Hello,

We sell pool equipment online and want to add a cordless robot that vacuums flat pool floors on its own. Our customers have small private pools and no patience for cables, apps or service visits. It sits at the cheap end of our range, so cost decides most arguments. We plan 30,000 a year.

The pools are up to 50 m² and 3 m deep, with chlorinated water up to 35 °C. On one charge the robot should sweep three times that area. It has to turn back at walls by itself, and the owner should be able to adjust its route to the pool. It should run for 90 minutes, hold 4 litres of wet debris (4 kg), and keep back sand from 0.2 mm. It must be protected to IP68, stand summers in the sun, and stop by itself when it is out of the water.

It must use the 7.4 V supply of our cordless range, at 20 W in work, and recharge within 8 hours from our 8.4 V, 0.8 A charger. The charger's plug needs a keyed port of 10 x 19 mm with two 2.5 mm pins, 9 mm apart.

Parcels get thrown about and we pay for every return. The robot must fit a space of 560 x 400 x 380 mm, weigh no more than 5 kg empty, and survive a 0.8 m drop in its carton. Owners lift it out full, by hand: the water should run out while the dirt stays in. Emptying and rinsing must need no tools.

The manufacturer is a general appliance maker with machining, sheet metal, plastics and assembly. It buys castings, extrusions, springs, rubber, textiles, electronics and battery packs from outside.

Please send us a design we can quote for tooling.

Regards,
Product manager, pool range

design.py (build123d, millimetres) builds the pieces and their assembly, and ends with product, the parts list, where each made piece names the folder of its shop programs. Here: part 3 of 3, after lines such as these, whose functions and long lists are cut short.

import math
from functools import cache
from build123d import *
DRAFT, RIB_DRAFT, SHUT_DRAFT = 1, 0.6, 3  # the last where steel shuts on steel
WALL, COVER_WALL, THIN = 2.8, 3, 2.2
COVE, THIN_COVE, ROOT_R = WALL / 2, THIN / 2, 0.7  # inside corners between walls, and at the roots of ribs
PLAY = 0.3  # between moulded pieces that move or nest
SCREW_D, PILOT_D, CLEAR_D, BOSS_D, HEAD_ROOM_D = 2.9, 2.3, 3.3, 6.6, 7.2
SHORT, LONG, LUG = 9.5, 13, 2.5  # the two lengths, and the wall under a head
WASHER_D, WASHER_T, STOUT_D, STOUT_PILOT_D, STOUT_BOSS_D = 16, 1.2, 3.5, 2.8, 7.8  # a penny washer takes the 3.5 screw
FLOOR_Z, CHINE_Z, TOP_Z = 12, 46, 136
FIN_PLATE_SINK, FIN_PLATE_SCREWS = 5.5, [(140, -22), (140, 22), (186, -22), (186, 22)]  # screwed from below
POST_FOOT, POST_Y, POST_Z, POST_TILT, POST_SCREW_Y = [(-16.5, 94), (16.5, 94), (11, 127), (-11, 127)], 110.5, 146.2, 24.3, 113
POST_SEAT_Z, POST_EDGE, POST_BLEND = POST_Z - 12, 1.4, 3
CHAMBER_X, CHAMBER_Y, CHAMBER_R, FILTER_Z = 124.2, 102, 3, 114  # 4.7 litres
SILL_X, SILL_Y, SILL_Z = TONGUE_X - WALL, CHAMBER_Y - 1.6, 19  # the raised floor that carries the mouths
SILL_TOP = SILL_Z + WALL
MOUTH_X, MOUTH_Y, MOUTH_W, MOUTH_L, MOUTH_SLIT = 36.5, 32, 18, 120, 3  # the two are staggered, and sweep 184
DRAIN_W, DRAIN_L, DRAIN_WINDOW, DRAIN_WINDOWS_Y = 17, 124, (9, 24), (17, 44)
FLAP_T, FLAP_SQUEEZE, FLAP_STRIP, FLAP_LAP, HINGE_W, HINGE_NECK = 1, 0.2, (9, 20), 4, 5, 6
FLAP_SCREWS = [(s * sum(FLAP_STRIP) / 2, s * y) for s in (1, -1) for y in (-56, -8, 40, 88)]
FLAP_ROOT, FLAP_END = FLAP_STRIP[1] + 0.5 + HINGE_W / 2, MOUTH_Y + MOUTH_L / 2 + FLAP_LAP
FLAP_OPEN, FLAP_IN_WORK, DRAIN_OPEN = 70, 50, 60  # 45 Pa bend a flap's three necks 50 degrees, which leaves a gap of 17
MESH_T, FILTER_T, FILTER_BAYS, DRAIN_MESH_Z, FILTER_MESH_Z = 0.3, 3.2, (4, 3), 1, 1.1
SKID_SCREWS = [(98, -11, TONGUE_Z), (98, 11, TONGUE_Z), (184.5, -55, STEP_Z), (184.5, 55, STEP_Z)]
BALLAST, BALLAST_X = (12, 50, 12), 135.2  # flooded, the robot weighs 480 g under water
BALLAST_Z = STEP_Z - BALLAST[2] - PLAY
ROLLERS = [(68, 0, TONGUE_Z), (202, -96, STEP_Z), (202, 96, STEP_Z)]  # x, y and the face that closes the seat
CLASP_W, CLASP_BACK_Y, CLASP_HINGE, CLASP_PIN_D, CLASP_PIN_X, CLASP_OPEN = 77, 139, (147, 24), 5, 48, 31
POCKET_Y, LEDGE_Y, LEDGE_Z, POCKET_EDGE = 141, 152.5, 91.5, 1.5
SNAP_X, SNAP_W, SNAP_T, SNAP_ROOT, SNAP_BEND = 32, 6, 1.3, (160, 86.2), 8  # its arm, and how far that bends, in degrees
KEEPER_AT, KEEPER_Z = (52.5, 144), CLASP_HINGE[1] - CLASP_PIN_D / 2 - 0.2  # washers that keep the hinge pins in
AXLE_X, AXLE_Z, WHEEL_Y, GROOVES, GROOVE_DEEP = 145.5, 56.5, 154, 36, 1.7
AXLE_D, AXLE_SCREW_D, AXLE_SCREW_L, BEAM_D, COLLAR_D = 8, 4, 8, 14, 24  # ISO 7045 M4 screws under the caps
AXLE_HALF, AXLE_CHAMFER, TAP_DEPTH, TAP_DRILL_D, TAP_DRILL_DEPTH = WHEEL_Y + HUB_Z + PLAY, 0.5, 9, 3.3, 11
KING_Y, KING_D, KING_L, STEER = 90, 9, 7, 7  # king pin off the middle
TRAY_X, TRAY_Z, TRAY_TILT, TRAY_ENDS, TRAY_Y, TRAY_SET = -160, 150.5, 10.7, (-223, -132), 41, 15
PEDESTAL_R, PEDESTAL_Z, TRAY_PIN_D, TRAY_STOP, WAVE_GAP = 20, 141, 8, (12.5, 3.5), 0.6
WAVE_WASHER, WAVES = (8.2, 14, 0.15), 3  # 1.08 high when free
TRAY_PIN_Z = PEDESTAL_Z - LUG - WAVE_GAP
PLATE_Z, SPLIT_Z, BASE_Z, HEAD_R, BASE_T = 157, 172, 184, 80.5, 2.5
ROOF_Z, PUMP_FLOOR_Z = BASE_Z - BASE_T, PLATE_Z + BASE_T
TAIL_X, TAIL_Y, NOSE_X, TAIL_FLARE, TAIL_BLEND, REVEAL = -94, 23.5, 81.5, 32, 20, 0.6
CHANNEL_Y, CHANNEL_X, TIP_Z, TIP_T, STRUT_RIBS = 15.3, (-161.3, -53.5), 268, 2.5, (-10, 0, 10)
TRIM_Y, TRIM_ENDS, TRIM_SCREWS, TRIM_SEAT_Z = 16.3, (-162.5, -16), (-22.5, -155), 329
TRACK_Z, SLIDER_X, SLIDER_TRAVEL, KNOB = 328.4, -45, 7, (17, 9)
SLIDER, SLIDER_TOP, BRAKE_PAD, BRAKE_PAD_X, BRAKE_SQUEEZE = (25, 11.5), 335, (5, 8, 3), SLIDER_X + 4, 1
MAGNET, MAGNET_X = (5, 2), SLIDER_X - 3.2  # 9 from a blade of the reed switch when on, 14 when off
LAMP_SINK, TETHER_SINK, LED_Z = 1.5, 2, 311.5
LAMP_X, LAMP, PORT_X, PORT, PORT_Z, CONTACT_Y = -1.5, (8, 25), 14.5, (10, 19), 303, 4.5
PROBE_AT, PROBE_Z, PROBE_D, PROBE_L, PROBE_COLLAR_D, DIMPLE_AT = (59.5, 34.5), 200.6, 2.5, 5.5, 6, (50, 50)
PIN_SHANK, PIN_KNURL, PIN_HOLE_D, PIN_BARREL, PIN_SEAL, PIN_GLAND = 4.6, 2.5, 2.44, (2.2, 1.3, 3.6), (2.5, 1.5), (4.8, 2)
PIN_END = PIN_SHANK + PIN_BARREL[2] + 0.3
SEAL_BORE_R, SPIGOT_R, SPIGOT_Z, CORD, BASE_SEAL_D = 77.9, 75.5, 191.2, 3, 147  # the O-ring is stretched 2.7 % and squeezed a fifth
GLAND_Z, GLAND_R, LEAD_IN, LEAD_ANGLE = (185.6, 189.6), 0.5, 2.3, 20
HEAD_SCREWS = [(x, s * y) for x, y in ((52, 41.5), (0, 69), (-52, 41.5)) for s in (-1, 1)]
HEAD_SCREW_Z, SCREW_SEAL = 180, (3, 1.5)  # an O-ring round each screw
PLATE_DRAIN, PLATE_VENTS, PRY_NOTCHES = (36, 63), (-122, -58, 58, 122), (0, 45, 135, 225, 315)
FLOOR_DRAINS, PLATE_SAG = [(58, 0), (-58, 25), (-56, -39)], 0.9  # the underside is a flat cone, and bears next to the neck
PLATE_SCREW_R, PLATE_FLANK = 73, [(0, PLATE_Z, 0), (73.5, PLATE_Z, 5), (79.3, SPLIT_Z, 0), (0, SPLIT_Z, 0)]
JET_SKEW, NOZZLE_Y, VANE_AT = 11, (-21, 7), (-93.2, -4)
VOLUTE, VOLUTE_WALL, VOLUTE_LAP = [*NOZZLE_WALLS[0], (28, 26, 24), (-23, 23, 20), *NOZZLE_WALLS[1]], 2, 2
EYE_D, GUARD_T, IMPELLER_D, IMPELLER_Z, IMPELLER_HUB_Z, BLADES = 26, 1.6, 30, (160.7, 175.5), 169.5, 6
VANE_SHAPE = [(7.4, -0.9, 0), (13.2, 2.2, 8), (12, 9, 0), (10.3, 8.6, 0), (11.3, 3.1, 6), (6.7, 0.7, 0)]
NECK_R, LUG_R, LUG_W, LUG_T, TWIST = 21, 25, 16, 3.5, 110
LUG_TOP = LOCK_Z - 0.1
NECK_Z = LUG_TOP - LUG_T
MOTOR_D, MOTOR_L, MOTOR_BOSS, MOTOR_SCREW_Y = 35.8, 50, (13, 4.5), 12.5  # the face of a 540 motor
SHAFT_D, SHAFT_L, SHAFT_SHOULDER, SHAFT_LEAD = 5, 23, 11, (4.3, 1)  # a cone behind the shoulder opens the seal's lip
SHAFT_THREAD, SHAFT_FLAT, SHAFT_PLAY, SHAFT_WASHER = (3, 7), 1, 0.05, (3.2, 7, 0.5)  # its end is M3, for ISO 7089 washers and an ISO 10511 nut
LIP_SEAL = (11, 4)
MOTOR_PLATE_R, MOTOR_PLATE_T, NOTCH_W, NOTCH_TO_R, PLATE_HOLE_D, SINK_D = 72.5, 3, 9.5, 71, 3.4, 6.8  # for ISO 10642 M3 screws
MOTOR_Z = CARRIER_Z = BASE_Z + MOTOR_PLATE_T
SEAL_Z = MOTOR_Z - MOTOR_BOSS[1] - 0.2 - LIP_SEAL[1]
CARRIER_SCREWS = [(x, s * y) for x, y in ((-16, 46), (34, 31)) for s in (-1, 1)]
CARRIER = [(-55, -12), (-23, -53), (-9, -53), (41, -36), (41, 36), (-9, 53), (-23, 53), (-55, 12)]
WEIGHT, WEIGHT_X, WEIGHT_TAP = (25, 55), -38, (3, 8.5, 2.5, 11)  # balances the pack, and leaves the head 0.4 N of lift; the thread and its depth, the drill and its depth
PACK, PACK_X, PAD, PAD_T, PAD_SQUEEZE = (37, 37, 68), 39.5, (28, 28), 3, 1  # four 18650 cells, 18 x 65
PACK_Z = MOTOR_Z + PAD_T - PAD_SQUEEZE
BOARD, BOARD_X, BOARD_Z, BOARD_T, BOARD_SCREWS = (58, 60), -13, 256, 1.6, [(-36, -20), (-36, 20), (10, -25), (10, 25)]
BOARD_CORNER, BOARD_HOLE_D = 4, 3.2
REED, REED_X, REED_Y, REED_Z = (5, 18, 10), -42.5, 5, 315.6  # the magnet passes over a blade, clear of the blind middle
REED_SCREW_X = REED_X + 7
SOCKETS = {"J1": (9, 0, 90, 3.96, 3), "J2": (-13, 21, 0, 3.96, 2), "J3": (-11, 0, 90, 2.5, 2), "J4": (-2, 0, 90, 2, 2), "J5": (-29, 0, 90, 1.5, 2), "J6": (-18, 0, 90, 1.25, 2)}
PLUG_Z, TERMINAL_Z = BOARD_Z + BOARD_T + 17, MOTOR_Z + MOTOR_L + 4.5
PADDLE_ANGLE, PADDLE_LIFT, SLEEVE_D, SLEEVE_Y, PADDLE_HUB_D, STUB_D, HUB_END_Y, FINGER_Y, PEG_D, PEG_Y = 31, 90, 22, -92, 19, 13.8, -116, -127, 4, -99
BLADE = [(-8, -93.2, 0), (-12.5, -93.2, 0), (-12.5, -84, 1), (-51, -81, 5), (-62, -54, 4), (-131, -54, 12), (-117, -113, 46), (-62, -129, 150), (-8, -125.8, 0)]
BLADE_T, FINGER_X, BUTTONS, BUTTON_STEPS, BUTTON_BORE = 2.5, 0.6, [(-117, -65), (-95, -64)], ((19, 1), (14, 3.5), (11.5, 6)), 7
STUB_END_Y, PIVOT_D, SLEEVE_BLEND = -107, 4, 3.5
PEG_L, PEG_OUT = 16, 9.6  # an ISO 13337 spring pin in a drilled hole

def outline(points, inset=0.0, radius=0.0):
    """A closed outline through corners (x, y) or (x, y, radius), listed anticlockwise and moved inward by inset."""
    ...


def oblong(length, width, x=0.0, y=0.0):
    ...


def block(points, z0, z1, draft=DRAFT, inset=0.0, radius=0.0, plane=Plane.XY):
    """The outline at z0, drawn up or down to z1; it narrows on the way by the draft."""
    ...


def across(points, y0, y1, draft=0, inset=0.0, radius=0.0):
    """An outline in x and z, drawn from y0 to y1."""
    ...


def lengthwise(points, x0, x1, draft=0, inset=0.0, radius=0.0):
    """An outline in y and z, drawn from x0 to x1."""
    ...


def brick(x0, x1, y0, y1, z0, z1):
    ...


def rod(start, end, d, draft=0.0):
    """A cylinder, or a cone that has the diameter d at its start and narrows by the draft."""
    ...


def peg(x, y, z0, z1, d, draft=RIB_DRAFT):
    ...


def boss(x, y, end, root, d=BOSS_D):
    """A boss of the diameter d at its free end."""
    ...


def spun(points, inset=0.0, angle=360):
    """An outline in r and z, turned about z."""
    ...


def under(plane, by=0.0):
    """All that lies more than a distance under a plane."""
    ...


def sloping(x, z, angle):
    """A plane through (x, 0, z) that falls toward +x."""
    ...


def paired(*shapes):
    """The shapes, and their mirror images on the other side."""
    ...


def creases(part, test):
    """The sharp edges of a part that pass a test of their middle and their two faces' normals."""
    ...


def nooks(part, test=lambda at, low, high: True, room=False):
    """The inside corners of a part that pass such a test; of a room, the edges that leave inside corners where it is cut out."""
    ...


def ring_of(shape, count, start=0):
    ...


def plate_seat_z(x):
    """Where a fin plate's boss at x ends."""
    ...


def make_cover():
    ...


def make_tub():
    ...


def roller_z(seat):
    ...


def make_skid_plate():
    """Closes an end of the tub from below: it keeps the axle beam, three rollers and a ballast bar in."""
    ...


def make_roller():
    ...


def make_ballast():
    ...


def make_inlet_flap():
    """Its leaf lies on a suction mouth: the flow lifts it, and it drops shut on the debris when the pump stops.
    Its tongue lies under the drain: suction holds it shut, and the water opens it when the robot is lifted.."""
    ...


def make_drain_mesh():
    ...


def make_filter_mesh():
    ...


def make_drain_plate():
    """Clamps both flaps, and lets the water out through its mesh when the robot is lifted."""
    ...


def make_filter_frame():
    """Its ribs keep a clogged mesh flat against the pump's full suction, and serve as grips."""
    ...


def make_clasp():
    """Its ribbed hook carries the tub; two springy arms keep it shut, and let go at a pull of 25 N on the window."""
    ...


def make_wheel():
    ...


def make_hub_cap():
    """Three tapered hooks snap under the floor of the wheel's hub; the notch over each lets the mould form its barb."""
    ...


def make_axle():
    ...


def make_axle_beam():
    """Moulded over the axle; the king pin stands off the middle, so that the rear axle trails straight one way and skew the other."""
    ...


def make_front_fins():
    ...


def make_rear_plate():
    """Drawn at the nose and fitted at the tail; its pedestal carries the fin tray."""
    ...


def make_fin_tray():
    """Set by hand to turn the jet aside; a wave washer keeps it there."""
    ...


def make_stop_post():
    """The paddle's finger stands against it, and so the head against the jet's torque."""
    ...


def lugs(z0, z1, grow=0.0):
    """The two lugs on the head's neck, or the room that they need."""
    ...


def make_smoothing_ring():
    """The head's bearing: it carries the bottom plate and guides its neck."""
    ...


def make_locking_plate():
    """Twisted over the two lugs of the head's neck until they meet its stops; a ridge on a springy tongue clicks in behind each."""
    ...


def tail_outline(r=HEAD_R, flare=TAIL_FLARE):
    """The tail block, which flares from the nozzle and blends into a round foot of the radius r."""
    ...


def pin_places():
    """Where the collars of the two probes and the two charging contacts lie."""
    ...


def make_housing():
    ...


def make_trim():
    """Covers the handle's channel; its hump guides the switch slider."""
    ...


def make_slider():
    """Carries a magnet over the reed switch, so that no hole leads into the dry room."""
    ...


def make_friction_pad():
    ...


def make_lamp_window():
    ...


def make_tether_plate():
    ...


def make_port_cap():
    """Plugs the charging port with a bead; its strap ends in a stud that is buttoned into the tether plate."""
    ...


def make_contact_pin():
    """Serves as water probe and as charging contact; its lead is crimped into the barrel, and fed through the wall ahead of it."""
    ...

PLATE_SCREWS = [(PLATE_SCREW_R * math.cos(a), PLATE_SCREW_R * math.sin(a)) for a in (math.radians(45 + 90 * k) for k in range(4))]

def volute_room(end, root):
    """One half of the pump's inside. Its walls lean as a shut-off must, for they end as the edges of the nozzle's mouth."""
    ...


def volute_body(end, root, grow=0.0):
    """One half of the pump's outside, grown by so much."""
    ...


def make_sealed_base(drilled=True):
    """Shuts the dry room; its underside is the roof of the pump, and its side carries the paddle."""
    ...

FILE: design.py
def plate_body(inset=0.0):
    (_, bottom, _), (heel, _, bend), (rim, top, _), _ = PLATE_FLANK
    dish = spun([(0, bottom + (inset or -PLATE_SAG), 0), (heel - 0.7 * inset, bottom + inset, bend - inset), (rim - 0.7 * inset, top + inset, 0), (0, top + inset, 0)])
    sections = ((top + inset, inset, tail_outline(rim)), (bottom + (0.9 * inset or 0.02), inset + 0.3, tail_outline(heel - 2, TAIL_FLARE - 7)))
    tail = Solid.make_loft([Plane.XY.offset(z) * outline(corners, k) for z, k, corners in sections], ruled=True)
    return dish + (tail if inset else tail.fillet(1.8, creases(tail, lambda at, low, high: low.Z < -0.9 and at.X < -60)))


def plate_drains():
    return [*paired(*(peg(s * PLATE_DRAIN[0], PLATE_DRAIN[1], PLATE_Z - 1, PLATE_Z + 7, 5.3, SHUT_DRAFT) for s in (-1, 1))), *(peg(x, y, PLATE_Z - 1, PLATE_Z + 4, 4, 0) for x, y in FLOOR_DRAINS)]


def rim_notches(grow=0.0):
    """Four vents in the bottom plate's rim, and room for the paddle's sleeve."""
    vent = block(oblong(8, 5, HEAD_R - 2), SPLIT_Z + 1, SPLIT_Z - 1.4 - grow, inset=-grow)
    return [*(vent.rotate(Axis.Z, a) for a in PLATE_VENTS), rod((0, 9 - HEAD_R, SPLIT_Z), (0, SLEEVE_Y, SPLIT_Z), SLEEVE_D + 0.9 + 2 * grow)]

def make_bottom_plate():
    """The lower half of the pump, with its nozzle, its intake and the neck on which the head turns."""
    lap = volute_body(SPLIT_Z + VOLUTE_LAP, PLATE_Z + 1, 1.3) & block(oblong(130, 130), PLATE_Z, BASE_Z)  # laps the joint of the volute's halves
    with BuildPart() as room:
        add(brick(-120, 120, -120, 120, PUMP_FLOOR_Z, BASE_Z))
        add([volute_body(SPLIT_Z, PLATE_Z), lap], mode=Mode.SUBTRACT)
        add(ring_of(block(oblong(PLATE_SCREW_R - 15, 1.6, (PLATE_SCREW_R + 15) / 2), SPLIT_Z - 1, PLATE_Z, -RIB_DRAFT), 4, 45), mode=Mode.SUBTRACT)  # carry the neck's load
        fillet(nooks(room.part, lambda at, low, high: at.Z < PUMP_FLOOR_Z + 1 and math.hypot(at.X, at.Y) < 110, room=True), THIN_COVE)
        add(plate_body(BASE_T), mode=Mode.INTERSECT)
        add([boss(x, y, SPLIT_Z, PLATE_Z, HEAD_ROOM_D + 3.6) for x, y in PLATE_SCREWS], mode=Mode.SUBTRACT)
    with BuildPart() as plate:
        add(plate_body())
        add(room.part, mode=Mode.SUBTRACT)
        add(lap - volute_body(SPLIT_Z, BASE_Z, 0.15))
        add(volute_room(SPLIT_Z + 1, PUMP_FLOOR_Z), mode=Mode.SUBTRACT)
        add(Pos(*VANE_AT) * block(oblong(20, 1.4, 10), ROOF_Z - 0.2, PLATE_Z + 1, -RIB_DRAFT).rotate(Axis.Z, -JET_SKEW))  # guides the jet
        add(peg(0, 0, PLATE_Z, NECK_Z, 2 * NECK_R + 0.1) + lugs(NECK_Z, LUG_TOP) - peg(0, 0, PLATE_Z + 1, NECK_Z - 1, 2 * (NECK_R - WALL), -RIB_DRAFT))
        fillet(nooks(plate.part, lambda at, low, high: LUG_TOP + 1 < at.Z < PLATE_Z and math.hypot(at.X, at.Y) < LUG_R), ROOT_R)
        add(peg(0, 0, PLATE_Z - 1.1, PUMP_FLOOR_Z + 0.1, EYE_D + 2.7, 20), mode=Mode.SUBTRACT)
        add([block(oblong(EYE_D + 6, GUARD_T), PUMP_FLOOR_Z, PLATE_Z - 2).rotate(Axis.Z, a) for a in (0, 90)])  # keeps fingers from the impeller
        for x, y in PLATE_SCREWS:
            add([peg(x, y, SPLIT_Z - LUG, PLATE_Z - 1, HEAD_ROOM_D, -RIB_DRAFT), peg(x, y, SPLIT_Z + 1, SPLIT_Z - LUG - 1, CLEAR_D, 0)], mode=Mode.SUBTRACT)
        add([*plate_drains(), *rim_notches()], mode=Mode.SUBTRACT)
    return plate.part


def make_impeller():
    """Open, with vanes that trail: it turns clockwise seen from above. The shaft's flat drives it, and a lock nut clamps it between two washers against the shaft's shoulder."""
    low, high = IMPELLER_Z
    with BuildPart() as impeller:
        add(peg(0, 0, high - 2, high, 2 * IMPELLER_D, 0))
        add(boss(0, 0, IMPELLER_HUB_Z, high - 1, 8))
        add(ring_of(block(VANE_SHAPE, high - 1, low, RIB_DRAFT), BLADES))
        fillet(nooks(impeller.part), ROOT_R)
        add(peg(0, 0, low, high, IMPELLER_D + 0.6, 0), mode=Mode.INTERSECT)
        with BuildSketch(Plane.XY.offset(low)):
            Circle(SHAFT_THREAD[0] / 2 + SHAFT_PLAY)
            with Locations((SHAFT_FLAT + SHAFT_PLAY + 1, 0)):
                Rectangle(2, 4, mode=Mode.SUBTRACT)
        extrude(amount=high - low, mode=Mode.SUBTRACT)
    return impeller.part


def plate_notches():
    """The ends of the slots that clear the housing's six bosses."""
    return [((x, y), tuple(v * NOTCH_TO_R / math.hypot(x, y) for v in (x, y))) for x, y in HEAD_SCREWS]


SUNK_SCREWS = [(0, -MOTOR_SCREW_Y), (0, MOTOR_SCREW_Y), (WEIGHT_X, 0)]


def make_motor_plate():
    """Lies on the floor of the dry room: it takes the water's pressure off that floor, and spreads the motor's heat over it.."""
    with BuildPart() as plate:
        with BuildSketch():
            Circle(MOTOR_PLATE_R)
            Circle(MOTOR_BOSS[0] / 2 + 0.1, mode=Mode.SUBTRACT)
            for start, end in plate_notches():
                SlotCenterPoint((Vector(start) + Vector(end)) / 2, end, NOTCH_W, mode=Mode.SUBTRACT)
            with Locations(*SUNK_SCREWS, *CARRIER_SCREWS):
                Circle(PLATE_HOLE_D / 2, mode=Mode.SUBTRACT)
        extrude(amount=MOTOR_PLATE_T)
        add([peg(x, y, 0, (SINK_D - PLATE_HOLE_D) / 2, SINK_D, 45) for x, y in SUNK_SCREWS], mode=Mode.SUBTRACT)
    return plate.part


def make_carrier():
    """Holds pack and board on the motor plate."""
    pocket, floor, top = oblong(*PACK[:2], PACK_X), CARRIER_Z + LUG, MOTOR_Z + MOTOR_L
    with BuildPart() as carrier:
        add(block(CARRIER, CARRIER_Z, floor, radius=5))
        add(block(pocket, CARRIER_Z, top, RIB_DRAFT, -2.5, 9) & under(sloping(PACK_X - PACK[0] / 2 + 5, top, 40)))
        add([boss(x, y, BOARD_Z, floor - 1, 8.2) for x, y in BOARD_SCREWS])
        add(block(pocket, CARRIER_Z - 1, top + 1, -RIB_DRAFT, -0.2, 9), mode=Mode.SUBTRACT)
        for x, y in BOARD_SCREWS:
            add([peg(x, y, CARRIER_Z - 0.1, BOARD_Z - 10, 6), peg(x, y, BOARD_Z + 0.1, BOARD_Z - 11, PILOT_D)], mode=Mode.SUBTRACT)
        with BuildSketch(Plane.XY.offset(CARRIER_Z)):
            Circle(MOTOR_D / 2 + PLAY)
            with Locations((WEIGHT_X, 0)):
                Circle(WEIGHT[0] / 2 + PLAY)
            with Locations(*CARRIER_SCREWS):
                Circle(CLEAR_D / 2)
        extrude(amount=LUG, mode=Mode.SUBTRACT)
    return carrier.part


def make_head_weight():
    thread, thread_depth, drill, drill_depth = WEIGHT_TAP
    with BuildPart() as weight:
        Cylinder(WEIGHT[0] / 2, WEIGHT[1], align=(Align.CENTER, Align.CENTER, Align.MIN))
        add([peg(0, 0, 0, thread_depth, thread, 0), peg(0, 0, 0, drill_depth, drill, 0)], mode=Mode.SUBTRACT)
    return weight.part


def make_pack_pad():
    with BuildPart() as pad:
        with BuildSketch():
            RectangleRounded(*PAD, 5)
        extrude(amount=PAD_T)
    return pad.part


def make_board():
    with BuildPart() as board:
        with BuildSketch():
            RectangleRounded(*BOARD, BOARD_CORNER)
            with Locations(*[(x - BOARD_X, y) for x, y in BOARD_SCREWS]):
                Circle(BOARD_HOLE_D / 2, mode=Mode.SUBTRACT)
        extrude(amount=BOARD_T)
    return board.part


PADDLE_LEVEL = Rot(0, -PADDLE_ANGLE, 0)  # the head's own axes, as the paddle lies back


def paddle_bore():
    bore, end = STUB_D + 0.6, HUB_END_Y + THIN + 0.2
    finger = rod((0, end + 1, 0), (0, FINGER_Y + THIN, 0), bore - 1, DRAFT) & PADDLE_LEVEL * across(oblong(12, 20, FINGER_X - THIN - 6), end + 1, FINGER_Y, DRAFT)
    finger -= rod((0, end + 1, 0), (0, FINGER_Y, 0), PIVOT_D + 3, -RIB_DRAFT)
    return rod((0, SLEEVE_Y, 0), (0, end, 0), bore, RIB_DRAFT) + finger + rod((0, end + 1, 0), (0, HUB_END_Y - 0.4, 0), PIVOT_D + PLAY)


def finger_relief():
    """What the hub lacks beside its half-round finger. Its ends lean, for the mould shuts on them."""
    return PADDLE_LEVEL * lengthwise([(FINGER_Y - 2, -12), (HUB_END_Y - 0.5, -12), (HUB_END_Y + 1, 12), (FINGER_Y - 3.5, 12)], FINGER_X, 12)


def make_paddle():
    """Drawn flat. Drag holds it back and its finger against a post; at a wall it swings up, and the head turns."""
    r, peg_r = PADDLE_HUB_D / 2, PEG_D / 2 + 0.05
    with BuildPart() as paddle:
        add(spun([(0, PLAY - SLEEVE_Y, 0), (r, PLAY - SLEEVE_Y, 0), (r, -FINGER_Y - 0.2, 0.8), (0, -FINGER_Y + 0.2, 0)]).rotate(Axis.X, 90))
        add(block(BLADE, 0, BLADE_T))
        for x, y in BUTTONS:
            add([peg(x, y, 0.5, -high, d, 5) for d, high in BUTTON_STEPS])
            add(peg(x, y, -BUTTON_STEPS[-1][1], 0, BUTTON_BORE, 2), mode=Mode.SUBTRACT)
        add([finger_relief(), paddle_bore()], mode=Mode.SUBTRACT)
        slot = PADDLE_LEVEL * brick(-12, peg_r, PEG_Y - 5, PEG_Y + 5, -12, peg_r) & block(oblong(40, PEG_D + 0.3, 0, PEG_Y), 3, -18, -DRAFT)
        add(slot, mode=Mode.SUBTRACT)  # the peg in it ends the travel both ways
    return paddle.part


# ---------------------------------------------------------------- bought parts
def make_screw(d, length, head_d, head_h, point=0.0):
    """A pan head with a cross recess."""
    tip = [(0, -length, 0), (d / 2 - (d / 2 - 0.3 if point else 0.35), -length, 0), (d / 2, -length + (point or 0.35), 0)]
    with BuildPart() as screw:
        add(spun([*tip, (d / 2, 0, 0), (head_d / 2, 0, 0), (head_d / 2, head_h, head_h / 2), (0, head_h, 0)]))
        with Locations((0, 0, head_h)):
            Box(head_d / 2, 0.7, head_h, mode=Mode.SUBTRACT)
            Box(0.7, head_d / 2, head_h, mode=Mode.SUBTRACT)
    return screw.part


def make_sunk_screw(length):
    """ISO 10642 M3, with its top at z = 0."""
    with BuildPart() as screw:
        add(spun([(0, -length), (1.2, -length), (1.5, 0.3 - length), (1.5, -1.86), (3.35, 0), (0, 0)]))
        with BuildSketch():
            RegularPolygon(1, 6, major_radius=False)
        extrude(amount=-1.3, mode=Mode.SUBTRACT)
    return screw.part


def make_washer(bore, d, thick):
    with BuildPart() as washer:
        with BuildSketch():
            Circle(d / 2)
            Circle(bore / 2, mode=Mode.SUBTRACT)
        extrude(amount=thick)
    return washer.part


def make_wave_washer():
    bore, d, thick = WAVE_WASHER
    turns, rise = [math.radians(10 * k) for k in range(36)], (WAVE_GAP - thick) / 2
    rims = [Edge.make_spline([(r * math.cos(a), r * math.sin(a), rise + rise * math.cos(WAVES * a)) for a in turns], periodic=True) for r in (bore / 2, d / 2)]
    with BuildPart() as washer:
        extrude(Face.make_surface_from_curves(*rims), amount=thick, dir=(0, 0, 1))
    return washer.part


def make_spring_pin():
    with BuildPart() as pin:
        Cylinder(PEG_D / 2, PEG_L, align=(Align.CENTER, Align.CENTER, Align.MIN))
        chamfer(pin.edges().filter_by(GeomType.CIRCLE), 0.3)
        Cylinder(PEG_D / 2 - 0.5, 2 * PEG_L, mode=Mode.SUBTRACT)
        with Locations((0, -PEG_D / 2, 0)):
            Box(0.5, PEG_D, 2 * PEG_L, mode=Mode.SUBTRACT)
    return pin.part


def make_o_ring(bore, cord):
    with BuildPart() as ring:
        Torus((bore + cord) / 2, cord / 2)
    return ring.part


def make_magnet():
    with BuildPart() as disc:
        Cylinder(MAGNET[0] / 2, MAGNET[1], align=(Align.CENTER, Align.CENTER, Align.MIN))
        chamfer(disc.edges().filter_by(GeomType.CIRCLE), 0.2)
    return disc.part


def make_motor():
    """Its face is at z = 0, and the shaft points down."""
    boss_d, boss_h = MOTOR_BOSS
    with BuildPart() as motor:
        add(peg(0, 0, 0, MOTOR_L - 7, MOTOR_D, 0))
        fillet(motor.edges().group_by(Axis.Z)[0], 0.9)
        add([peg(0, 0, MOTOR_L - 7, MOTOR_L, MOTOR_D - 1, 0), peg(0, 0, -boss_h, MOTOR_L + 3, boss_d, 0)])
        add([brick(-1.8, 1.8, s * 11.6, s * 12, MOTOR_L, MOTOR_L + 6) for s in (-1, 1)])  # terminals
        add([peg(0, 0, -boss_h, MOTOR_L, SHAFT_D + 0.04, 0), *(peg(0, s * MOTOR_SCREW_Y, 0, 6, 3, 0) for s in (-1, 1))], mode=Mode.SUBTRACT)
        add(peg(0, 0, 6, MOTOR_L - 9, 24, 0), mode=Mode.SUBTRACT)
    return motor.part


def make_rotor():
    (thread_d, _), (lead_d, lead_l) = SHAFT_THREAD, SHAFT_LEAD
    with BuildPart() as rotor:
        add(spun([(0, -SHAFT_L), (thread_d / 2 - 0.25, -SHAFT_L), (thread_d / 2, 0.25 - SHAFT_L), (thread_d / 2, -SHAFT_SHOULDER), (lead_d / 2, -SHAFT_SHOULDER),
                  (SHAFT_D / 2, lead_l - SHAFT_SHOULDER), (SHAFT_D / 2, MOTOR_L - 1), (0, MOTOR_L - 1)]))
        add(peg(0, 0, 6.1, MOTOR_L - 9.1, 23, 0))
        add(brick(SHAFT_FLAT, 3, -3, 3, -SHAFT_L, -SHAFT_SHOULDER), mode=Mode.SUBTRACT)
    return rotor.part


def make_lock_nut():
    with BuildPart() as nut:
        with BuildSketch():
            RegularPolygon(5.5 / 2, 6, major_radius=False)
        extrude(amount=2.4)
        add(peg(0, 0, 2.4, 4, 5.2, 0))
        add(peg(0, 0, 0, 4, SHAFT_THREAD[0], 0), mode=Mode.SUBTRACT)
    return nut.part


def make_lip_seal():
    """Its open side faces the water, below."""
    r, (outer, wide) = SHAFT_D / 2, (LIP_SEAL[0] / 2, LIP_SEAL[1])
    with BuildPart() as seal:
        add(spun([(r, 1), (r + 0.7, 0.3), (r + 1.3, 0.5), (r + 1.2, wide - 1.1), (outer - 0.9, wide - 1.1), (outer - 0.9, 0), (outer, 0), (outer, wide), (r + 0.7, wide)]))
    return seal.part


def make_pack():
    with BuildPart() as pack:
        with BuildSketch():
            RectangleRounded(*PACK[:2], 9)
        extrude(amount=PACK[2])
        fillet(pack.edges().filter_by(Plane.XY), 1)
    return pack.part


def make_reed_switch():
    with BuildPart() as switch:
        Box(*REED, align=(Align.CENTER, Align.CENTER, Align.MIN))
        with BuildSketch():
            SlotCenterPoint(((REED_SCREW_X - REED_X + 1.5) / 2, 0), (REED_SCREW_X - REED_X, 0), 7)
            with Locations((REED_SCREW_X - REED_X, 0)):
                Circle(CLEAR_D / 2, mode=Mode.SUBTRACT)
        extrude(amount=LUG)
    return switch.part


def make_led():
    with BuildPart() as led:
        add(spun([(0, 0, 0), (1.9, 0, 0), (1.9, 1, 0), (1.5, 1, 0), (1.5, 5.16, 1.4), (0, 5.16, 0)]))
        add([brick(-0.25, 0.25, s * 1, s * 1.5, -4, 0) for s in (-1, 1)])
    return led.part


# ---------------------------------------------------------------- product
UP, DOWN, AHEAD, ASTERN, LEFT, RIGHT = [0, 0, 1], [0, 0, -1], [1, 0, 0], [-1, 0, 0], [0, 1, 0], [0, -1, 0]


def copies(name, *numbers):
    return [f"{name}-{n}" for n in numbers or (1,)]


def put(names, way, travel, **more):
    return {"put": names, "from": way, "travel": travel, **more}


def made(name, material, finish):
    return {name: {"folder": name.lower().replace(" ", "_"), "material": material, "finish": finish}}


def socket_pin(socket, number):
    """Where a pin of a socket lies on the board."""
    x, y, angle, pitch, pins = SOCKETS[socket]
    reach = (number - (pins + 1) / 2) * pitch
    return [round(x + reach * math.cos(math.radians(angle)), 2), round(y + reach * math.sin(math.radians(angle)), 2), BOARD_Z + BOARD_T]


def lead(d, colour, socket, number, *way):
    """A wire in the head, along points and headings, that ends upright in a plug on the board."""
    x, y, z = socket_pin(socket, number)
    return {"d": d, "finish": f"{colour} rubber", "through": [["head", list(at), list(heading)] for at, heading in (*way, ((x, y, PLUG_Z), DOWN), ((x, y, z), DOWN))]}


def slack(x0, x1, z, r):
    """Two turns of spare wire, so that the plugs go in before the housing is set down."""
    quarters = ((r, 0, DOWN), (0, -r, RIGHT), (-r, 0, UP), (0, r, LEFT))
    return [((x0 + (x1 - x0) * k / 8, y, z + rise), heading) for k in range(9) for y, rise, heading in [quarters[k % 4]]]


if __name__ == "__main__":
    HERE, HALF_TURN, UPSIDE_DOWN = Location(), Rot(0, 0, 180), Rot(180, 0, 0)
    ENDS = (HERE, HALF_TURN)
    WHEELS = [Location((i * AXLE_X, j * WHEEL_Y, AXLE_Z), (-90 * j, 0, 0)) for i in (1, -1) for j in (-1, 1)]
    ROLLER_PLACES = [end * Location((x, y, roller_z(z)), (-90, 0, 0)) for end in ENDS for x, y, z in ROLLERS]
    KEEPERS = [end * Location((s * KEEPER_AT[0], KEEPER_AT[1], KEEPER_Z), (180, 0, 0)) for end in ENDS for s in (-1, 1)]
    TRAY_PIN = Location((TRAY_X, 0, TRAY_PIN_Z), (180, 0, 0))
    NUT_Z, SUNK_Z = IMPELLER_HUB_Z - SHAFT_WASHER[2], BASE_Z + 0.05
    DRAIN_Z, ON_WASHER = SILL_TOP + FLAP_T - FLAP_SQUEEZE, Pos(0, 0, WASHER_T)

    tub, cover, housing, skid_plate, roller, ballast = make_tub(), make_cover(), make_housing(), make_skid_plate(), make_roller(), make_ballast()
    wheel, hub_cap, axle, axle_beam, clasp, inlet_flap = make_wheel(), make_hub_cap(), make_axle(), make_axle_beam(), make_clasp(), make_inlet_flap()
    stop_post, contact_pin, pack_pad = make_stop_post(), make_contact_pin(), make_pack_pad()
    short_screw, long_screw = (make_screw(SCREW_D, length, 5.5, 2.4, 2.3) for length in (SHORT, LONG))
    axle_screw, motor_screw, stout_screw = make_screw(AXLE_SCREW_D, AXLE_SCREW_L, 8, 3.1), make_sunk_screw(6), make_screw(STOUT_D, SHORT, 6.6, 2.9, 2.8)
    washer, shaft_washer, screw_seal, pin_seal = make_washer(4.3, WASHER_D, WASHER_T), make_washer(*SHAFT_WASHER), make_o_ring(*SCREW_SEAL), make_o_ring(*PIN_SEAL)

    assembly = Compound(children=[
        HERE * tub,  # Tub-1
        *[end * skid_plate for end in ENDS],  # Skid plate
        *[end * Location((x, y, z - LUG), (180, 0, 0)) * short_screw for end in ENDS for x, y, z in SKID_SCREWS],  # Skid screw
        *[place * roller for place in ROLLER_PLACES],  # Roller
        *[end * Pos(BALLAST_X, 0, BALLAST_Z) * ballast for end in ENDS],  # Ballast
        *[end * Pos(0, 0, SILL_TOP) * inlet_flap for end in ENDS],  # Inlet flap
        Pos(0, 0, DRAIN_Z) * make_drain_plate(),  # Drain plate-1
        Pos(0, 0, DRAIN_Z + DRAIN_MESH_Z) * make_drain_mesh(),  # Drain mesh-1
        *[Pos(x, y, DRAIN_Z + LUG) * short_screw for x, y in FLAP_SCREWS],  # Flap screw
        Pos(0, 0, FILTER_Z) * make_filter_frame(),  # Filter frame-1
        Pos(0, 0, FILTER_Z + FILTER_MESH_Z) * make_filter_mesh(),  # Filter mesh-1
        *[end * clasp for end in ENDS],  # Clasp
        *[place * washer for place in KEEPERS],  # Clasp washer
        *[place * ON_WASHER * stout_screw for place in KEEPERS],  # Clasp screw
        *[end * Pos(AXLE_X, 0, AXLE_Z) * axle for end in ENDS],  # Axle
        *[end * Pos(AXLE_X, 0, AXLE_Z) * axle_beam for end in ENDS],  # Axle beam
        *[place * wheel for place in WHEELS],  # Wheel
        *[place * Pos(0, 0, AXLE_HALF - WHEEL_Y) * washer for place in WHEELS],  # Axle washer
        *[place * Pos(0, 0, AXLE_HALF - WHEEL_Y) * ON_WASHER * axle_screw for place in WHEELS],  # Axle screw
        *[place * hub_cap for place in WHEELS],  # Hub cap
        HERE * cover,  # Cover-1
        *[end * stop_post for end in ENDS],  # Stop post
        *[end * Location((0, POST_SCREW_Y, POST_SEAT_Z - LUG), (180, 0, 0)) * short_screw for end in ENDS],  # Post screw
        HERE * make_front_fins(),  # Front fins-1
        HALF_TURN * make_rear_plate(),  # Rear plate-1
        *[end * Location((x, y, plate_seat_z(x) - LUG), (180, 0, 0)) * short_screw for end in ENDS for x, y in FIN_PLATE_SCREWS],  # Fin screw
        HERE * make_fin_tray(),  # Fin tray-1
        Pos(TRAY_X, 0, TRAY_PIN_Z) * make_wave_washer(),  # Wave washer-1
        TRAY_PIN * washer,  # Tray washer-1
        TRAY_PIN * ON_WASHER * stout_screw,  # Tray screw-1
        HERE * make_smoothing_ring(),  # Smoothing ring-1
        HERE * make_locking_plate(),  # Locking plate-1
        HERE * make_bottom_plate(),  # Bottom plate-1
        *[Pos(x, y, SPLIT_Z - LUG) * UPSIDE_DOWN * short_screw for x, y in PLATE_SCREWS],  # Pump screw
        HERE * make_impeller(),  # Impeller-1
        *[Pos(0, 0, z) * shaft_washer for z in (IMPELLER_Z[1], NUT_Z)],  # Impeller washer
        Pos(0, 0, NUT_Z) * UPSIDE_DOWN * make_lock_nut(),  # Impeller nut-1
        HERE * make_sealed_base(),  # Sealed base-1
        Pos(0, 0, SEAL_Z) * make_lip_seal(),  # Shaft seal-1
        Pos(0, 0, sum(GLAND_Z) / 2) * make_o_ring(2 * SPIGOT_R, CORD),  # Base seal-1
        *[Pos(x, y, BASE_Z - 0.4 * SCREW_SEAL[1]) * screw_seal for x, y in HEAD_SCREWS],  # Screw seal
        *[Pos(x, y, HEAD_SCREW_Z) * UPSIDE_DOWN * long_screw for x, y in HEAD_SCREWS],  # Base screw
        Pos(0, 0, BASE_Z) * make_motor_plate(),  # Motor plate-1
        HERE * make_carrier(),  # Carrier-1
        *[Pos(x, y, CARRIER_Z + LUG) * long_screw for x, y in CARRIER_SCREWS],  # Carrier screw
        Pos(0, 0, MOTOR_Z) * make_motor(),  # Motor-1
        Pos(0, 0, MOTOR_Z) * make_rotor(),  # Rotor-1
        *[Pos(0, s * MOTOR_SCREW_Y, SUNK_Z) * UPSIDE_DOWN * motor_screw for s in (-1, 1)],  # Motor screw
        Pos(WEIGHT_X, 0, MOTOR_Z) * make_head_weight(),  # Head weight-1
        Pos(WEIGHT_X, 0, SUNK_Z) * UPSIDE_DOWN * make_sunk_screw(10),  # Weight screw-1
        Pos(PACK_X, 0, PACK_Z) * make_pack(),  # Battery pack-1
        *[Pos(PACK_X, 0, z) * pack_pad for z in (MOTOR_Z, PACK_Z + PACK[2])],  # Pack pad
        Pos(BOARD_X, 0, BOARD_Z) * make_board(),  # Board-1
        *[Pos(x, y, BOARD_Z + BOARD_T) * short_screw for x, y in BOARD_SCREWS],  # Board screw
        HERE * housing,  # Housing-1
        *[Pos(at) * contact_pin for at in pin_places()[:2]],  # Water probe
        *[Pos(at) * contact_pin for at in pin_places()[2:]],  # Charging contact
        *[Pos(x, y, z - PIN_GLAND[1] / 2 - 0.1) * pin_seal for x, y, z in pin_places()],  # Pin seal
        HERE * make_lamp_window(),  # Lamp window-1
        Pos(LAMP_X, 0, LED_Z) * make_led(),  # Lamp-1
        Pos(REED_X, REED_Y, REED_Z) * make_reed_switch(),  # Reed switch-1
        Pos(REED_SCREW_X, REED_Y, REED_Z) * UPSIDE_DOWN * short_screw,  # Reed screw-1
        HERE * make_tether_plate(),  # Tether plate-1
        HERE * make_port_cap(),  # Port cap-1
        HERE * make_slider(),  # Slider-1
        Pos(MAGNET_X, 0, TRACK_Z + 0.35) * make_magnet(),  # Magnet-1
        Pos(BRAKE_PAD_X, 0, TRACK_Z - BRAKE_SQUEEZE) * make_friction_pad(),  # Friction pad-1
        HERE * make_trim(),  # Trim-1
        Pos(TRIM_SCREWS[0], 0, TRIM_SEAT_Z) * short_screw,  # Trim screw-1
        Pos(TRIM_SCREWS[1], 0, TIP_Z) * UPSIDE_DOWN * short_screw,  # Trim screw-2
        Location((0, 0, SPLIT_Z), (0, PADDLE_ANGLE, 0)) * make_paddle(),  # Paddle-1
        Location((-PEG_OUT, PEG_Y, SPLIT_Z), (0, 90, 0)) * make_spring_pin(),  # Paddle peg-1
    ])

    WHITE, GREY, PALE, STEEL = "#ececea plastic", "#55575a plastic", "#d8d8d4 plastic", "stainless steel"
    MOTOR = "DC motor 540, 7.4 V 20 W 3000 rpm, 5 mm stainless shaft, stepped to M3 with a flat"  # winding and shaft are made to order
    stainless = lambda name, size: {name: {"bought": size, "material": "stainless steel 316", "finish": STEEL}}
    pieces = {}
    for entry in [
        *(made(name, "ASA", WHITE) for name in ("Cover", "Front fins", "Rear plate", "Fin tray", "Hub cap", "Housing", "Sealed base", "Tether plate", "Slider")),
        *(made(name, "ASA", GREY) for name in ("Tub", "Skid plate", "Clasp", "Wheel", "Bottom plate", "Trim")),
        made("Stop post", "acetal (POM)", GREY), made("Axle beam", "PP", GREY), made("Motor plate", "galvanised steel DX51D", "zinc steel"),
        *(made(name, "acetal (POM)", PALE) for name in ("Roller", "Smoothing ring", "Locking plate")),
        made("Filter frame", "PP", GREY), made("Drain plate", "PP", GREY), made("Paddle", "PP", "#e4e4e2 translucent plastic"),
        made("Impeller", "PP-GF30", "black plastic"), made("Carrier", "PBT-GF30 V0", "black plastic"), made("Lamp window", "PC", "#d5defa plastic"),
        made("Port cap", "TPE", "#dededc rubber"), made("Inlet flap", "rubber EPDM", "black rubber"), made("Head weight", "mild steel S235", "zinc steel"),
        *(made(name, "foam", "dark grey foam") for name in ("Pack pad", "Friction pad")),  # closed-cell EPDM
        *(made(name, "fabric", "white fabric") for name in ("Filter mesh", "Drain mesh")),  # woven polyester mesh of 180 micrometres
        made("Axle", "stainless steel 316", STEEL), made("Ballast", "stainless steel 316", STEEL), made("Board", "FR4", "green plastic"),
        *({name: {"folder": "contact_pin", "material": "stainless steel 316", "finish": STEEL}} for name in ("Water probe", "Charging contact")),
        *(stainless(f"{name} screw", f"TAPPING {SCREW_D}x{SHORT}") for name in ("Skid", "Flap", "Post", "Fin", "Pump", "Board", "Trim", "Reed")),
        *(stainless(f"{name} screw", f"TAPPING {STOUT_D}x{SHORT}") for name in ("Clasp", "Tray")),
        *(stainless(f"{name} screw", f"TAPPING {SCREW_D}x{LONG}") for name in ("Base", "Carrier")),
        stainless("Axle screw", f"ISO7045 M{AXLE_SCREW_D}x{AXLE_SCREW_L} with locking patch"),
        stainless("Motor screw", "ISO10642 M3x6 with locking patch"), stainless("Weight screw", "ISO10642 M3x10 with locking patch"),
        stainless("Impeller washer", "ISO7089 M3"), stainless("Impeller nut", "ISO10511 M3"),
        *(stainless(f"{name} washer", f"penny washer M4 {WASHER_D} x {WASHER_T}") for name in ("Clasp", "Axle", "Tray")),
    ]:
        pieces |= entry
    pieces |= {
        "Wave washer": {"bought": "wave spring washer 8 x 14 x 0.15, for 8 mm shaft, 25 N, stainless", "material": "stainless spring steel 301", "finish": STEEL, "grams": 0.12, "flexible": True},
        "Paddle peg": {"bought": f"slotted spring pin ISO 13337 {PEG_D} x {PEG_L}, light, stainless", "material": "stainless spring steel 301", "finish": STEEL, "grams": 0.65},
        "Base seal": {"bought": f"ORING {BASE_SEAL_D}x{CORD}", "material": "silicone", "finish": "red rubber"},  # drawn as stretched
        "Pin seal": {"bought": f"ORING {PIN_SEAL[0]}x{PIN_SEAL[1]}", "material": "silicone", "finish": "red rubber"},
        "Screw seal": {"bought": f"ORING {SCREW_SEAL[0]}x{SCREW_SEAL[1]}", "material": "silicone", "finish": "red rubber"},
        "Shaft seal": {"bought": f"shaft seal {SHAFT_D} x {LIP_SEAL[0]} x {LIP_SEAL[1]}, NBR", "material": "rubber NBR", "finish": "black rubber", "grams": 0.5},
        "Motor": {"bought": MOTOR, "material": "steel", "finish": "zinc steel", "grams": 100,
                  "threads": [{"male": False, "d": 3, "pitch": 0.5, "from": [0, s * MOTOR_SCREW_Y, 0], "to": [0, s * MOTOR_SCREW_Y, 4]} for s in (-1, 1)]},
        "Rotor": {"bought": MOTOR, "material": "stainless steel 316", "finish": STEEL, "grams": 64,
                  "threads": [{"male": True, "d": SHAFT_THREAD[0], "pitch": 0.5, "from": [0, 0, -SHAFT_L], "to": [0, 0, SHAFT_THREAD[1] - SHAFT_L]}]},
        "Battery pack": {"bought": "lithium-ion pack 2S2P 18650, 7.4 V 5000 mAh, with protection board and thermistor", "material": "lithium-ion cells", "finish": "blue plastic", "grams": 190},
        "Reed switch": {"bought": "reed switch in a moulded case with a screw lug, 0.5 A", "material": "plastic", "finish": "black plastic", "grams": 1.5},
        "Lamp": {"bought": "LED 3", "finish": "blue plastic"},
        "Magnet": {"bought": f"MAGNET {MAGNET[0]}x{MAGNET[1]}"},  # epoxy-coated against the water
    }

    WHEEL_NAMES = ["front right wheel", "front left wheel", "rear right wheel", "rear left wheel"]
    at = lambda place: [round(v, 2) for v in place.position]
    hinge = lambda name, on, where, axis, **more: {"name": name, "type": "hinge", "on": on, "moves": name, "at": where, "axis": axis, **more}
    CLASPS = {"left clasp": 1, "right clasp": -1}
    SNAPS = [(f"{name} snap {n}", f"Clasp-{k}", s, x) for k, (name, s) in enumerate(CLASPS.items(), 1) for n, x in enumerate((-SNAP_X, SNAP_X), 1)]
    FLAPS = [("Inlet flap-1", "front", 1), ("Inlet flap-2", "rear", -1)]

    product = {
        "name": "Cordless jet-driven pool floor cleaner",
        "yearly": 30000,
        "pieces": pieces,

        "bodies": {
            "tub": ["Tub-1"],
            "rear axle": ["Axle-2", "Axle beam-2", *copies("Axle washer", 3, 4), *copies("Axle screw", 3, 4)],
            **{name: [f"Wheel-{k}", f"Hub cap-{k}"] for k, name in enumerate(WHEEL_NAMES, 1)},
            **{f"roller {k}": [f"Roller-{k}"] for k in range(1, 7)},
            **{name: [f"Clasp-{k}"] for k, name in enumerate(CLASPS, 1)},
            "cover": ["Cover-1", *copies("Stop post", 1, 2), *copies("Post screw", 1, 2), "Front fins-1", "Rear plate-1", *copies("Fin screw", *range(1, 9)), "Smoothing ring-1"],
            "fin tray": ["Fin tray-1", "Wave washer-1", "Tray washer-1", "Tray screw-1"],
            "head": ["Housing-1", "Locking plate-1", "Bottom plate-1", "Sealed base-1", "Shaft seal-1", "Base seal-1", "Motor plate-1", "Carrier-1", "Motor-1", "Battery pack-1", "Board-1",
                     "Lamp window-1", "Lamp-1", "Reed switch-1", "Tether plate-1", "Port cap-1", "Trim-1", "Paddle peg-1", "Head weight-1", "Weight screw-1", "Reed screw-1",
                     *(copy for name, count in (("Pump screw", 4), ("Screw seal", 6), ("Base screw", 6), ("Carrier screw", 4), ("Motor screw", 2), ("Pin seal", 4), ("Pack pad", 2),
                                                ("Board screw", 4), ("Water probe", 2), ("Charging contact", 2), ("Trim screw", 2)) for copy in copies(name, *range(1, count + 1)))],
            "impeller": ["Impeller-1", *copies("Impeller washer", 1, 2), "Impeller nut-1", "Rotor-1"],
            "paddle": ["Paddle-1"],
            "switch": ["Slider-1", "Magnet-1", "Friction pad-1"],
        },
        "joins": [
            *([f"Axle beam-{k}", f"Axle-{k}", "overmould"] for k in (1, 2)),
            ["Filter frame-1", "Filter mesh-1", "overmould"], ["Drain plate-1", "Drain mesh-1", "overmould"],
            ["Filter frame-1", "Tub-1", "rests"],  # in work the cover's wall holds it down
            *([f"Hub cap-{k}", f"Wheel-{k}", "snap"] for k in range(1, 5)),
            ["Locking plate-1", "Bottom plate-1", "snap"],  # a bayonet with detents
            ["Base seal-1", "Sealed base-1", "press"],  # stretched over the spigot and squeezed by the housing
            ["Shaft seal-1", "Sealed base-1", "press"], ["Paddle peg-1", "Sealed base-1", "press"],  # both are sold over size, and drawn as fitted
            ["Port cap-1", "Housing-1", "press"],  # its stud is buttoned into the tether plate as well
            *([copy, "Housing-1", "press"] for copy in (*copies("Water probe", 1, 2), *copies("Charging contact", 1, 2))),
            *([copy, "Housing-1", "glue"] for copy in ("Lamp window-1", "Tether plate-1")),
            ["Lamp-1", "Lamp window-1", "glue"], ["Magnet-1", "Slider-1", "glue"], ["Friction pad-1", "Slider-1", "glue"],
            ["Pack pad-1", "Motor plate-1", "glue"], ["Pack pad-2", "Battery pack-1", "glue"],
        ],
        "joints": [
            hinge("rear axle", "tub", [-AXLE_X, -KING_Y, AXLE_Z], UP, range=[0, STEER], holds_by="load"),
            *(hinge(name, "rear axle" if "rear" in name else "tub", at(place), LEFT) for name, place in zip(WHEEL_NAMES, WHEELS)),
            *(hinge(f"roller {k}", "tub", at(place), LEFT) for k, place in enumerate(ROLLER_PLACES, 1)),
            *(hinge(name, "tub", [0, s * CLASP_HINGE[0], CLASP_HINGE[1]], [-s, 0, 0], range=[0, CLASP_OPEN], holds_by=[f"Clasp-{k}", "Cover-1"])
              for k, (name, s) in enumerate(CLASPS.items(), 1)),
            {"name": "cover", "type": "slide", "on": "tub", "moves": "cover", "at": [0, 0, TOP_Z], "axis": UP, "range": [0, 80], "comes_out": True, "holds_by": "hand",
             "after": {name: CLASP_OPEN for name in CLASPS}},
            hinge("fin tray", "cover", [TRAY_X, 0, PEDESTAL_Z], UP, range=[-TRAY_SET, TRAY_SET], holds_by=["Wave washer-1", "Rear plate-1"]),
            # The jet turns the head until the paddle's finger meets the next post, half a turn on; these two stops aren't listed
            hinge("head", "cover", [0, 0, PLATE_Z], UP, holds_by="load", after={"paddle": PADDLE_LIFT}),
            hinge("impeller", "head", [0, 0, SPLIT_Z], DOWN),
            hinge("paddle", "head", [0, SLEEVE_Y, SPLIT_Z], LEFT, range=[0, PADDLE_LIFT], holds_by="load"),
            {"name": "switch", "type": "slide", "on": "head", "moves": "switch", "at": [SLIDER_X, 0, TRACK_Z], "axis": ASTERN, "range": [0, SLIDER_TRAVEL],
             "holds_by": ["Friction pad-1", "Housing-1"]},
        ],
        "stops": [
            *({"joint": "rear axle", "at": end, "between": ["Axle beam-2", "Tub-1"]} for end in (0, STEER)),
            *({"joint": "paddle", "at": end, "between": ["Paddle-1", "Paddle peg-1"]} for end in (0, PADDLE_LIFT)),
            *({"joint": "fin tray", "at": end, "between": ["Fin tray-1", "Rear plate-1"]} for end in (-TRAY_SET, TRAY_SET)),
            *({"joint": "switch", "at": end, "between": ["Slider-1", "Trim-1"]} for end in (0, SLIDER_TRAVEL)),
        ],
        "limbs": [
            *({"name": name, "of": copy, "box": [[x - SNAP_W, 143, SNAP_ROOT[1] - 2], [x + SNAP_W, SNAP_ROOT[0] - 1.5, LEDGE_Z - 2.5]], "at": [s * x, s * SNAP_ROOT[0], SNAP_ROOT[1]],
               "axis": [s, 0, 0], "range": [0, SNAP_BEND]} for name, copy, s, x in SNAPS),
            *({"name": f"{name} flap", "of": copy, "box": [[FLAP_ROOT, -SILL_Y, -1], [SILL_X + 5, SILL_Y, 3]], "at": [s * FLAP_ROOT, 0, SILL_TOP + FLAP_T],
               "axis": [0, -s, 0], "range": [0, FLAP_OPEN]} for copy, name, s in FLAPS),
            *({"name": f"{name} drain", "of": copy, "box": [[-DRAIN_W / 2, 0, -1], [DRAIN_W / 2 - 1.5, DRAIN_L / 2, 3]], "at": [s * (DRAIN_W / 2 - 1.5), 0, SILL_TOP],
               "axis": [0, -s, 0], "range": [0, DRAIN_OPEN]} for copy, name, s in FLAPS),
        ],
        "followers": [{"joint": name, "between": [copy, "Cover-1"], "toward": -1} for name, copy, s, x in SNAPS],
        # No wheel is driven: the jet pushes the robot, and no couple ties its rolling to the impeller
        "rolls": {"along": AHEAD, "wheels": [[name, f"Wheel-{k}"] for k, name in enumerate(WHEEL_NAMES, 1)]},
        "drives": [{"joint": "impeller", "by": ["Motor-1", "Rotor-1"], "rated": 0.038, "peak": 0.12, "speed": 18000, "brake": False}],
        "tools": [{"on": "Tub-1", "at": [0, 0, SILL_TOP], "payload_kg": 4}],  # four litres of wet debris
        "carries": [{"on": ["Tub-1"], "newtons": 40}],
        # Supply: the pack, 7.4 V (6 to 8.4), 2.7 A in work, through its own protection and a 5 A fuse; 5 V, 20 mA from the board's regulator.
        # Pump motor: low-side MOSFET with a flywheel diode, two 0.75 mm2 wires to J2. It has no brake and no encoder; a shunt and its amplifier give the controller 0.4 V an ampere.
        # Pack and its thermistor: three wires to J1. Charger, 8.4 V 0.8 A: the two contacts, two wires to J3, a Schottky diode against leakage into the water; the cells fill to 4.1 V.
        # The charger feeds the regulator too, and a MOSFET lets it charge only while the controller reads 0 to 45 C; the lamp blinks meanwhile, and is steady when the pack is full.
        # Water probes: two wires to J4 and an analogue input. Lamp: two wires to J6 and an output.
        # On and stop: the reed switch, two wires to J5; it feeds the regulator through 22 ohms, so that in the pool the MOSFET's gate is dead when it is open.
        # Heat: of the motor's 8 W, 6 pass through its face, with thermal paste, and the steel plate into the wet floor; the motor runs 40 K over the water, plate and pack 10 K.
        # Each lead ends in a keyed JST plug; only their sockets are drawn
        "cables": [
            *(lead(1.8, colour, "J1", k, ((PACK_X - 16, y, PACK_Z + PACK[2]), UP), ((PACK_X - 16, y, PLUG_Z), UP), ((PACK_X - 23.2, y, PLUG_Z + 7.2), ASTERN))
              for k, colour in enumerate(("black", "white", "red"), 1) for y in [socket_pin("J1", k)[1]]),
            lead(1.8, "red", "J2", 2, ((0, 12, TERMINAL_Z), LEFT), ((-4, 24, TERMINAL_Z), LEFT), ((-11, 33, BOARD_Z + 2), UP), ((-11, 33, PLUG_Z), UP), ((-11, 27, PLUG_Z + 6), RIGHT)),
            lead(1.8, "black", "J2", 1, ((-1.8, -11.8, TERMINAL_Z), ASTERN), ((-15, 4, TERMINAL_Z), LEFT), ((-15, 24, TERMINAL_Z), LEFT), ((-15, 33, BOARD_Z + 2), UP), ((-15, 33, PLUG_Z), UP),
                 ((-15, 27, PLUG_Z + 6), RIGHT)),
            *(lead(1.2, colour, "J3", k, ((PORT_X, s * CONTACT_Y, PORT_Z - PIN_END), DOWN), ((10, s * CONTACT_Y, PORT_Z - PIN_END - 4.5), ASTERN), ((4.5 + s * 0.7, 6, 286), DOWN),
                   *slack(3.5 + s * 0.7, -7 + s * 0.7, 290, 10)[1:]) for k, s, colour in ((1, -1, "black"), (2, 1, "red"))),
            *(lead(1, "yellow", "J4", k, ((PROBE_AT[0], s * PROBE_AT[1], PROBE_Z - PIN_END), DOWN), ((57, s * 32, MOTOR_Z + 1.5), (-1, -s, 0)), ((48, s * 25, 194), (-1, 0, 1)), ((26, s * 25, 215), UP),
                   ((24, s * 24, BOARD_Z + 8), UP), ((14, s * 16, BOARD_Z + 21), (-1, -s, 0)), ((3, s * 5, BOARD_Z + 23), (-1, -0.8 * s, 0))) for k, s in ((1, -1), (2, 1))),
            *(lead(1, "green", "J5", k, ((REED_X, REED_Y + s * 6, REED_Z), DOWN), *slack(REED_X + s * 0.6, -33 + s * 0.6, 295, 15)) for k, s in ((1, -1), (2, 1))),
            *(lead(1, colour, "J6", k, ((LAMP_X, s * 1.25, LED_Z - 4), DOWN), ((LAMP_X - 4.5, s * 1.25, LED_Z - 8.5), ASTERN), *slack(-14 + s * 0.6, -23 + s * 0.6, 293, 13))
              for k, s, colour in ((1, -1, "blue"), (2, 1, "black"))),
        ],
        "order": [
            {"group": "motor", "steps": [{"put": ["Motor plate-1"]}, put(["Motor-1", "Rotor-1"], UP, 100), put(["Head weight-1"], UP, 80), put([*copies("Motor screw", 1, 2), "Weight screw-1"], DOWN, 35)]},
            {"group": "lamp", "steps": [{"put": ["Lamp window-1"]}, put(["Lamp-1"], DOWN, 20)]},
            {"group": "cap", "steps": [{"put": ["Tether plate-1"]}, put(["Port cap-1"], UP, 50)]},
            {"group": "slider", "steps": [{"put": ["Slider-1"]}, put(["Magnet-1", "Friction pad-1"], DOWN, 10)]},
            {"group": "housing", "steps": [
                {"put": ["Housing-1"]}, put(copies("Pin seal", 1, 2, 3, 4), UP, 140), put([*copies("Water probe", 1, 2), *copies("Charging contact", 1, 2)], UP, 150),
                put(["Reed switch-1"], DOWN, 150), put(["Reed screw-1"], DOWN, 150),
                put(["@lamp"], UP, 50), put(["@cap"], UP, 60),
                put(["@slider"], UP, 20), put(["Trim-1"], UP, 80), put(["Trim screw-1"], UP, 30), put(["Trim screw-2"], DOWN, 100)]},
            {"group": "head", "steps": [
                {"put": ["Sealed base-1"]}, put(["Shaft seal-1", "Base seal-1", *copies("Screw seal", *range(1, 7))], UP, 20),
                put(["@motor"], UP, 40), put(["Carrier-1"], UP, 70), put(copies("Carrier screw", 1, 2, 3, 4), UP, 80), put(["Pack pad-1"], UP, 80), put(["Battery pack-1"], UP, 80), put(["Pack pad-2"], UP, 20),
                put(["Board-1"], UP, 20), put(copies("Board screw", 1, 2, 3, 4), UP, 20), put(["@housing"], UP, 90), put(copies("Base screw", *range(1, 7)), DOWN, 40),
                *(put([copy], DOWN, 30) for copy in ("Impeller washer-1", "Impeller-1", "Impeller washer-2", "Impeller nut-1", "Bottom plate-1")), put(copies("Pump screw", 1, 2, 3, 4), DOWN, 40),
                put(["Paddle-1"], RIGHT, 130), put(["Paddle peg-1"], ASTERN, 30)]},
            {"group": "tray", "steps": [{"put": ["Rear plate-1"]}, put(["Fin tray-1"], UP, 30), put(["Wave washer-1"], DOWN, 40), put(["Tray washer-1"], DOWN, 40), put(["Tray screw-1"], DOWN, 50)]},
            {"group": "drain", "steps": [{"put": ["Drain mesh-1"]}, put(["Drain plate-1"], UP, 10)]},
            {"group": "filter", "steps": [{"put": ["Filter mesh-1"]}, put(["Filter frame-1"], UP, 10)]},
            *(group for k in (1, 2) for group in (
                {"group": f"axle {k}", "steps": [{"put": [f"Axle-{k}"]}, put([f"Axle beam-{k}"], LEFT, 320)]},
                {"group": f"skid {k}", "steps": [{"put": [f"Skid plate-{k}"]}, put(copies("Roller", *range(3 * k - 2, 3 * k + 1)), UP, 40), put([f"Ballast-{k}"], UP, 40)]})),
            {"group": "chassis", "steps": [
                {"put": ["Tub-1"]}, put(copies("Inlet flap", 1, 2), UP, 130), put(["@drain"], UP, 130), put(copies("Flap screw", *range(1, 9)), UP, 130),
                *(step for k in (1, 2) for step in (put([f"@axle {k}"], DOWN, 80), put([f"@skid {k}"], DOWN, 60))),
                put(copies("Skid screw", *range(1, 9)), DOWN, 40), put(["@filter"], UP, 40)]},
            {"put": ["Cover-1"]}, put([*copies("Stop post", 1, 2), "Front fins-1", "Smoothing ring-1"], UP, 60), put(["@tray"], UP, 60),
            put([*copies("Post screw", 1, 2), *copies("Fin screw", *range(1, 9))], DOWN, 90),
            put(["@head"], UP, 70),
            put(["Locking plate-1"], DOWN, 100, turn={"at": [0, 0, 0], "axis": UP, "angle": -TWIST}),
            put(["@chassis"], DOWN, 80),
            *(put([f"Clasp-{k}"], DOWN, 110, turn={"at": [0, s * CLASP_HINGE[0], CLASP_HINGE[1]], "axis": [-s, 0, 0], "angle": CLASP_OPEN - 8}) for k, s in enumerate(CLASPS.values(), 1)),
            put(copies("Clasp washer", 1, 2, 3, 4), DOWN, 20), put(copies("Clasp screw", 1, 2, 3, 4), DOWN, 30),
            *(put(copies(name, *numbers), side, 70) for name in ("Wheel", "Axle washer", "Axle screw", "Hub cap") for numbers, side in (((1, 3), RIGHT), ((2, 4), LEFT))),
        ],
        "show": [
            {"light": True, "seconds": 0.3},
            {"move": {"roll": 300, "rear axle": STEER, "impeller": 1440, "front flap": FLAP_IN_WORK, "rear flap": FLAP_IN_WORK}, "seconds": 1.7, "steady": True},
            {"move": {"paddle": PADDLE_LIFT, "impeller": 1980}, "seconds": 0.6, "steady": True},
            {"move": {"head": 150, "impeller": 2880}, "seconds": 1, "steady": True},
            {"move": {"paddle": 0, "impeller": 3240}, "seconds": 0.4, "steady": True},
            {"move": {"head": 180, "impeller": 3600}, "seconds": 0.4, "steady": True},
            {"move": {"roll": 0, "rear axle": 0, "impeller": 5040}, "seconds": 1.7, "steady": True},
        ],
        "spec": {
            "size": [500, 350, 340], "grams": 4300, "volts": 7.4, "watts": 20, "ip": 68, "run_hours": 1.5,
            "flows": [{"of": "water", "bar": 0.05, "in": [MOUTH_X, MOUTH_Y + 20, FLOOR_Z + 2], "out": [TAIL_X + 2, 1, SPLIT_Z], "open": {"front flap": FLAP_IN_WORK, "rear flap": FLAP_IN_WORK}, "bore": 8}],
        },
    }
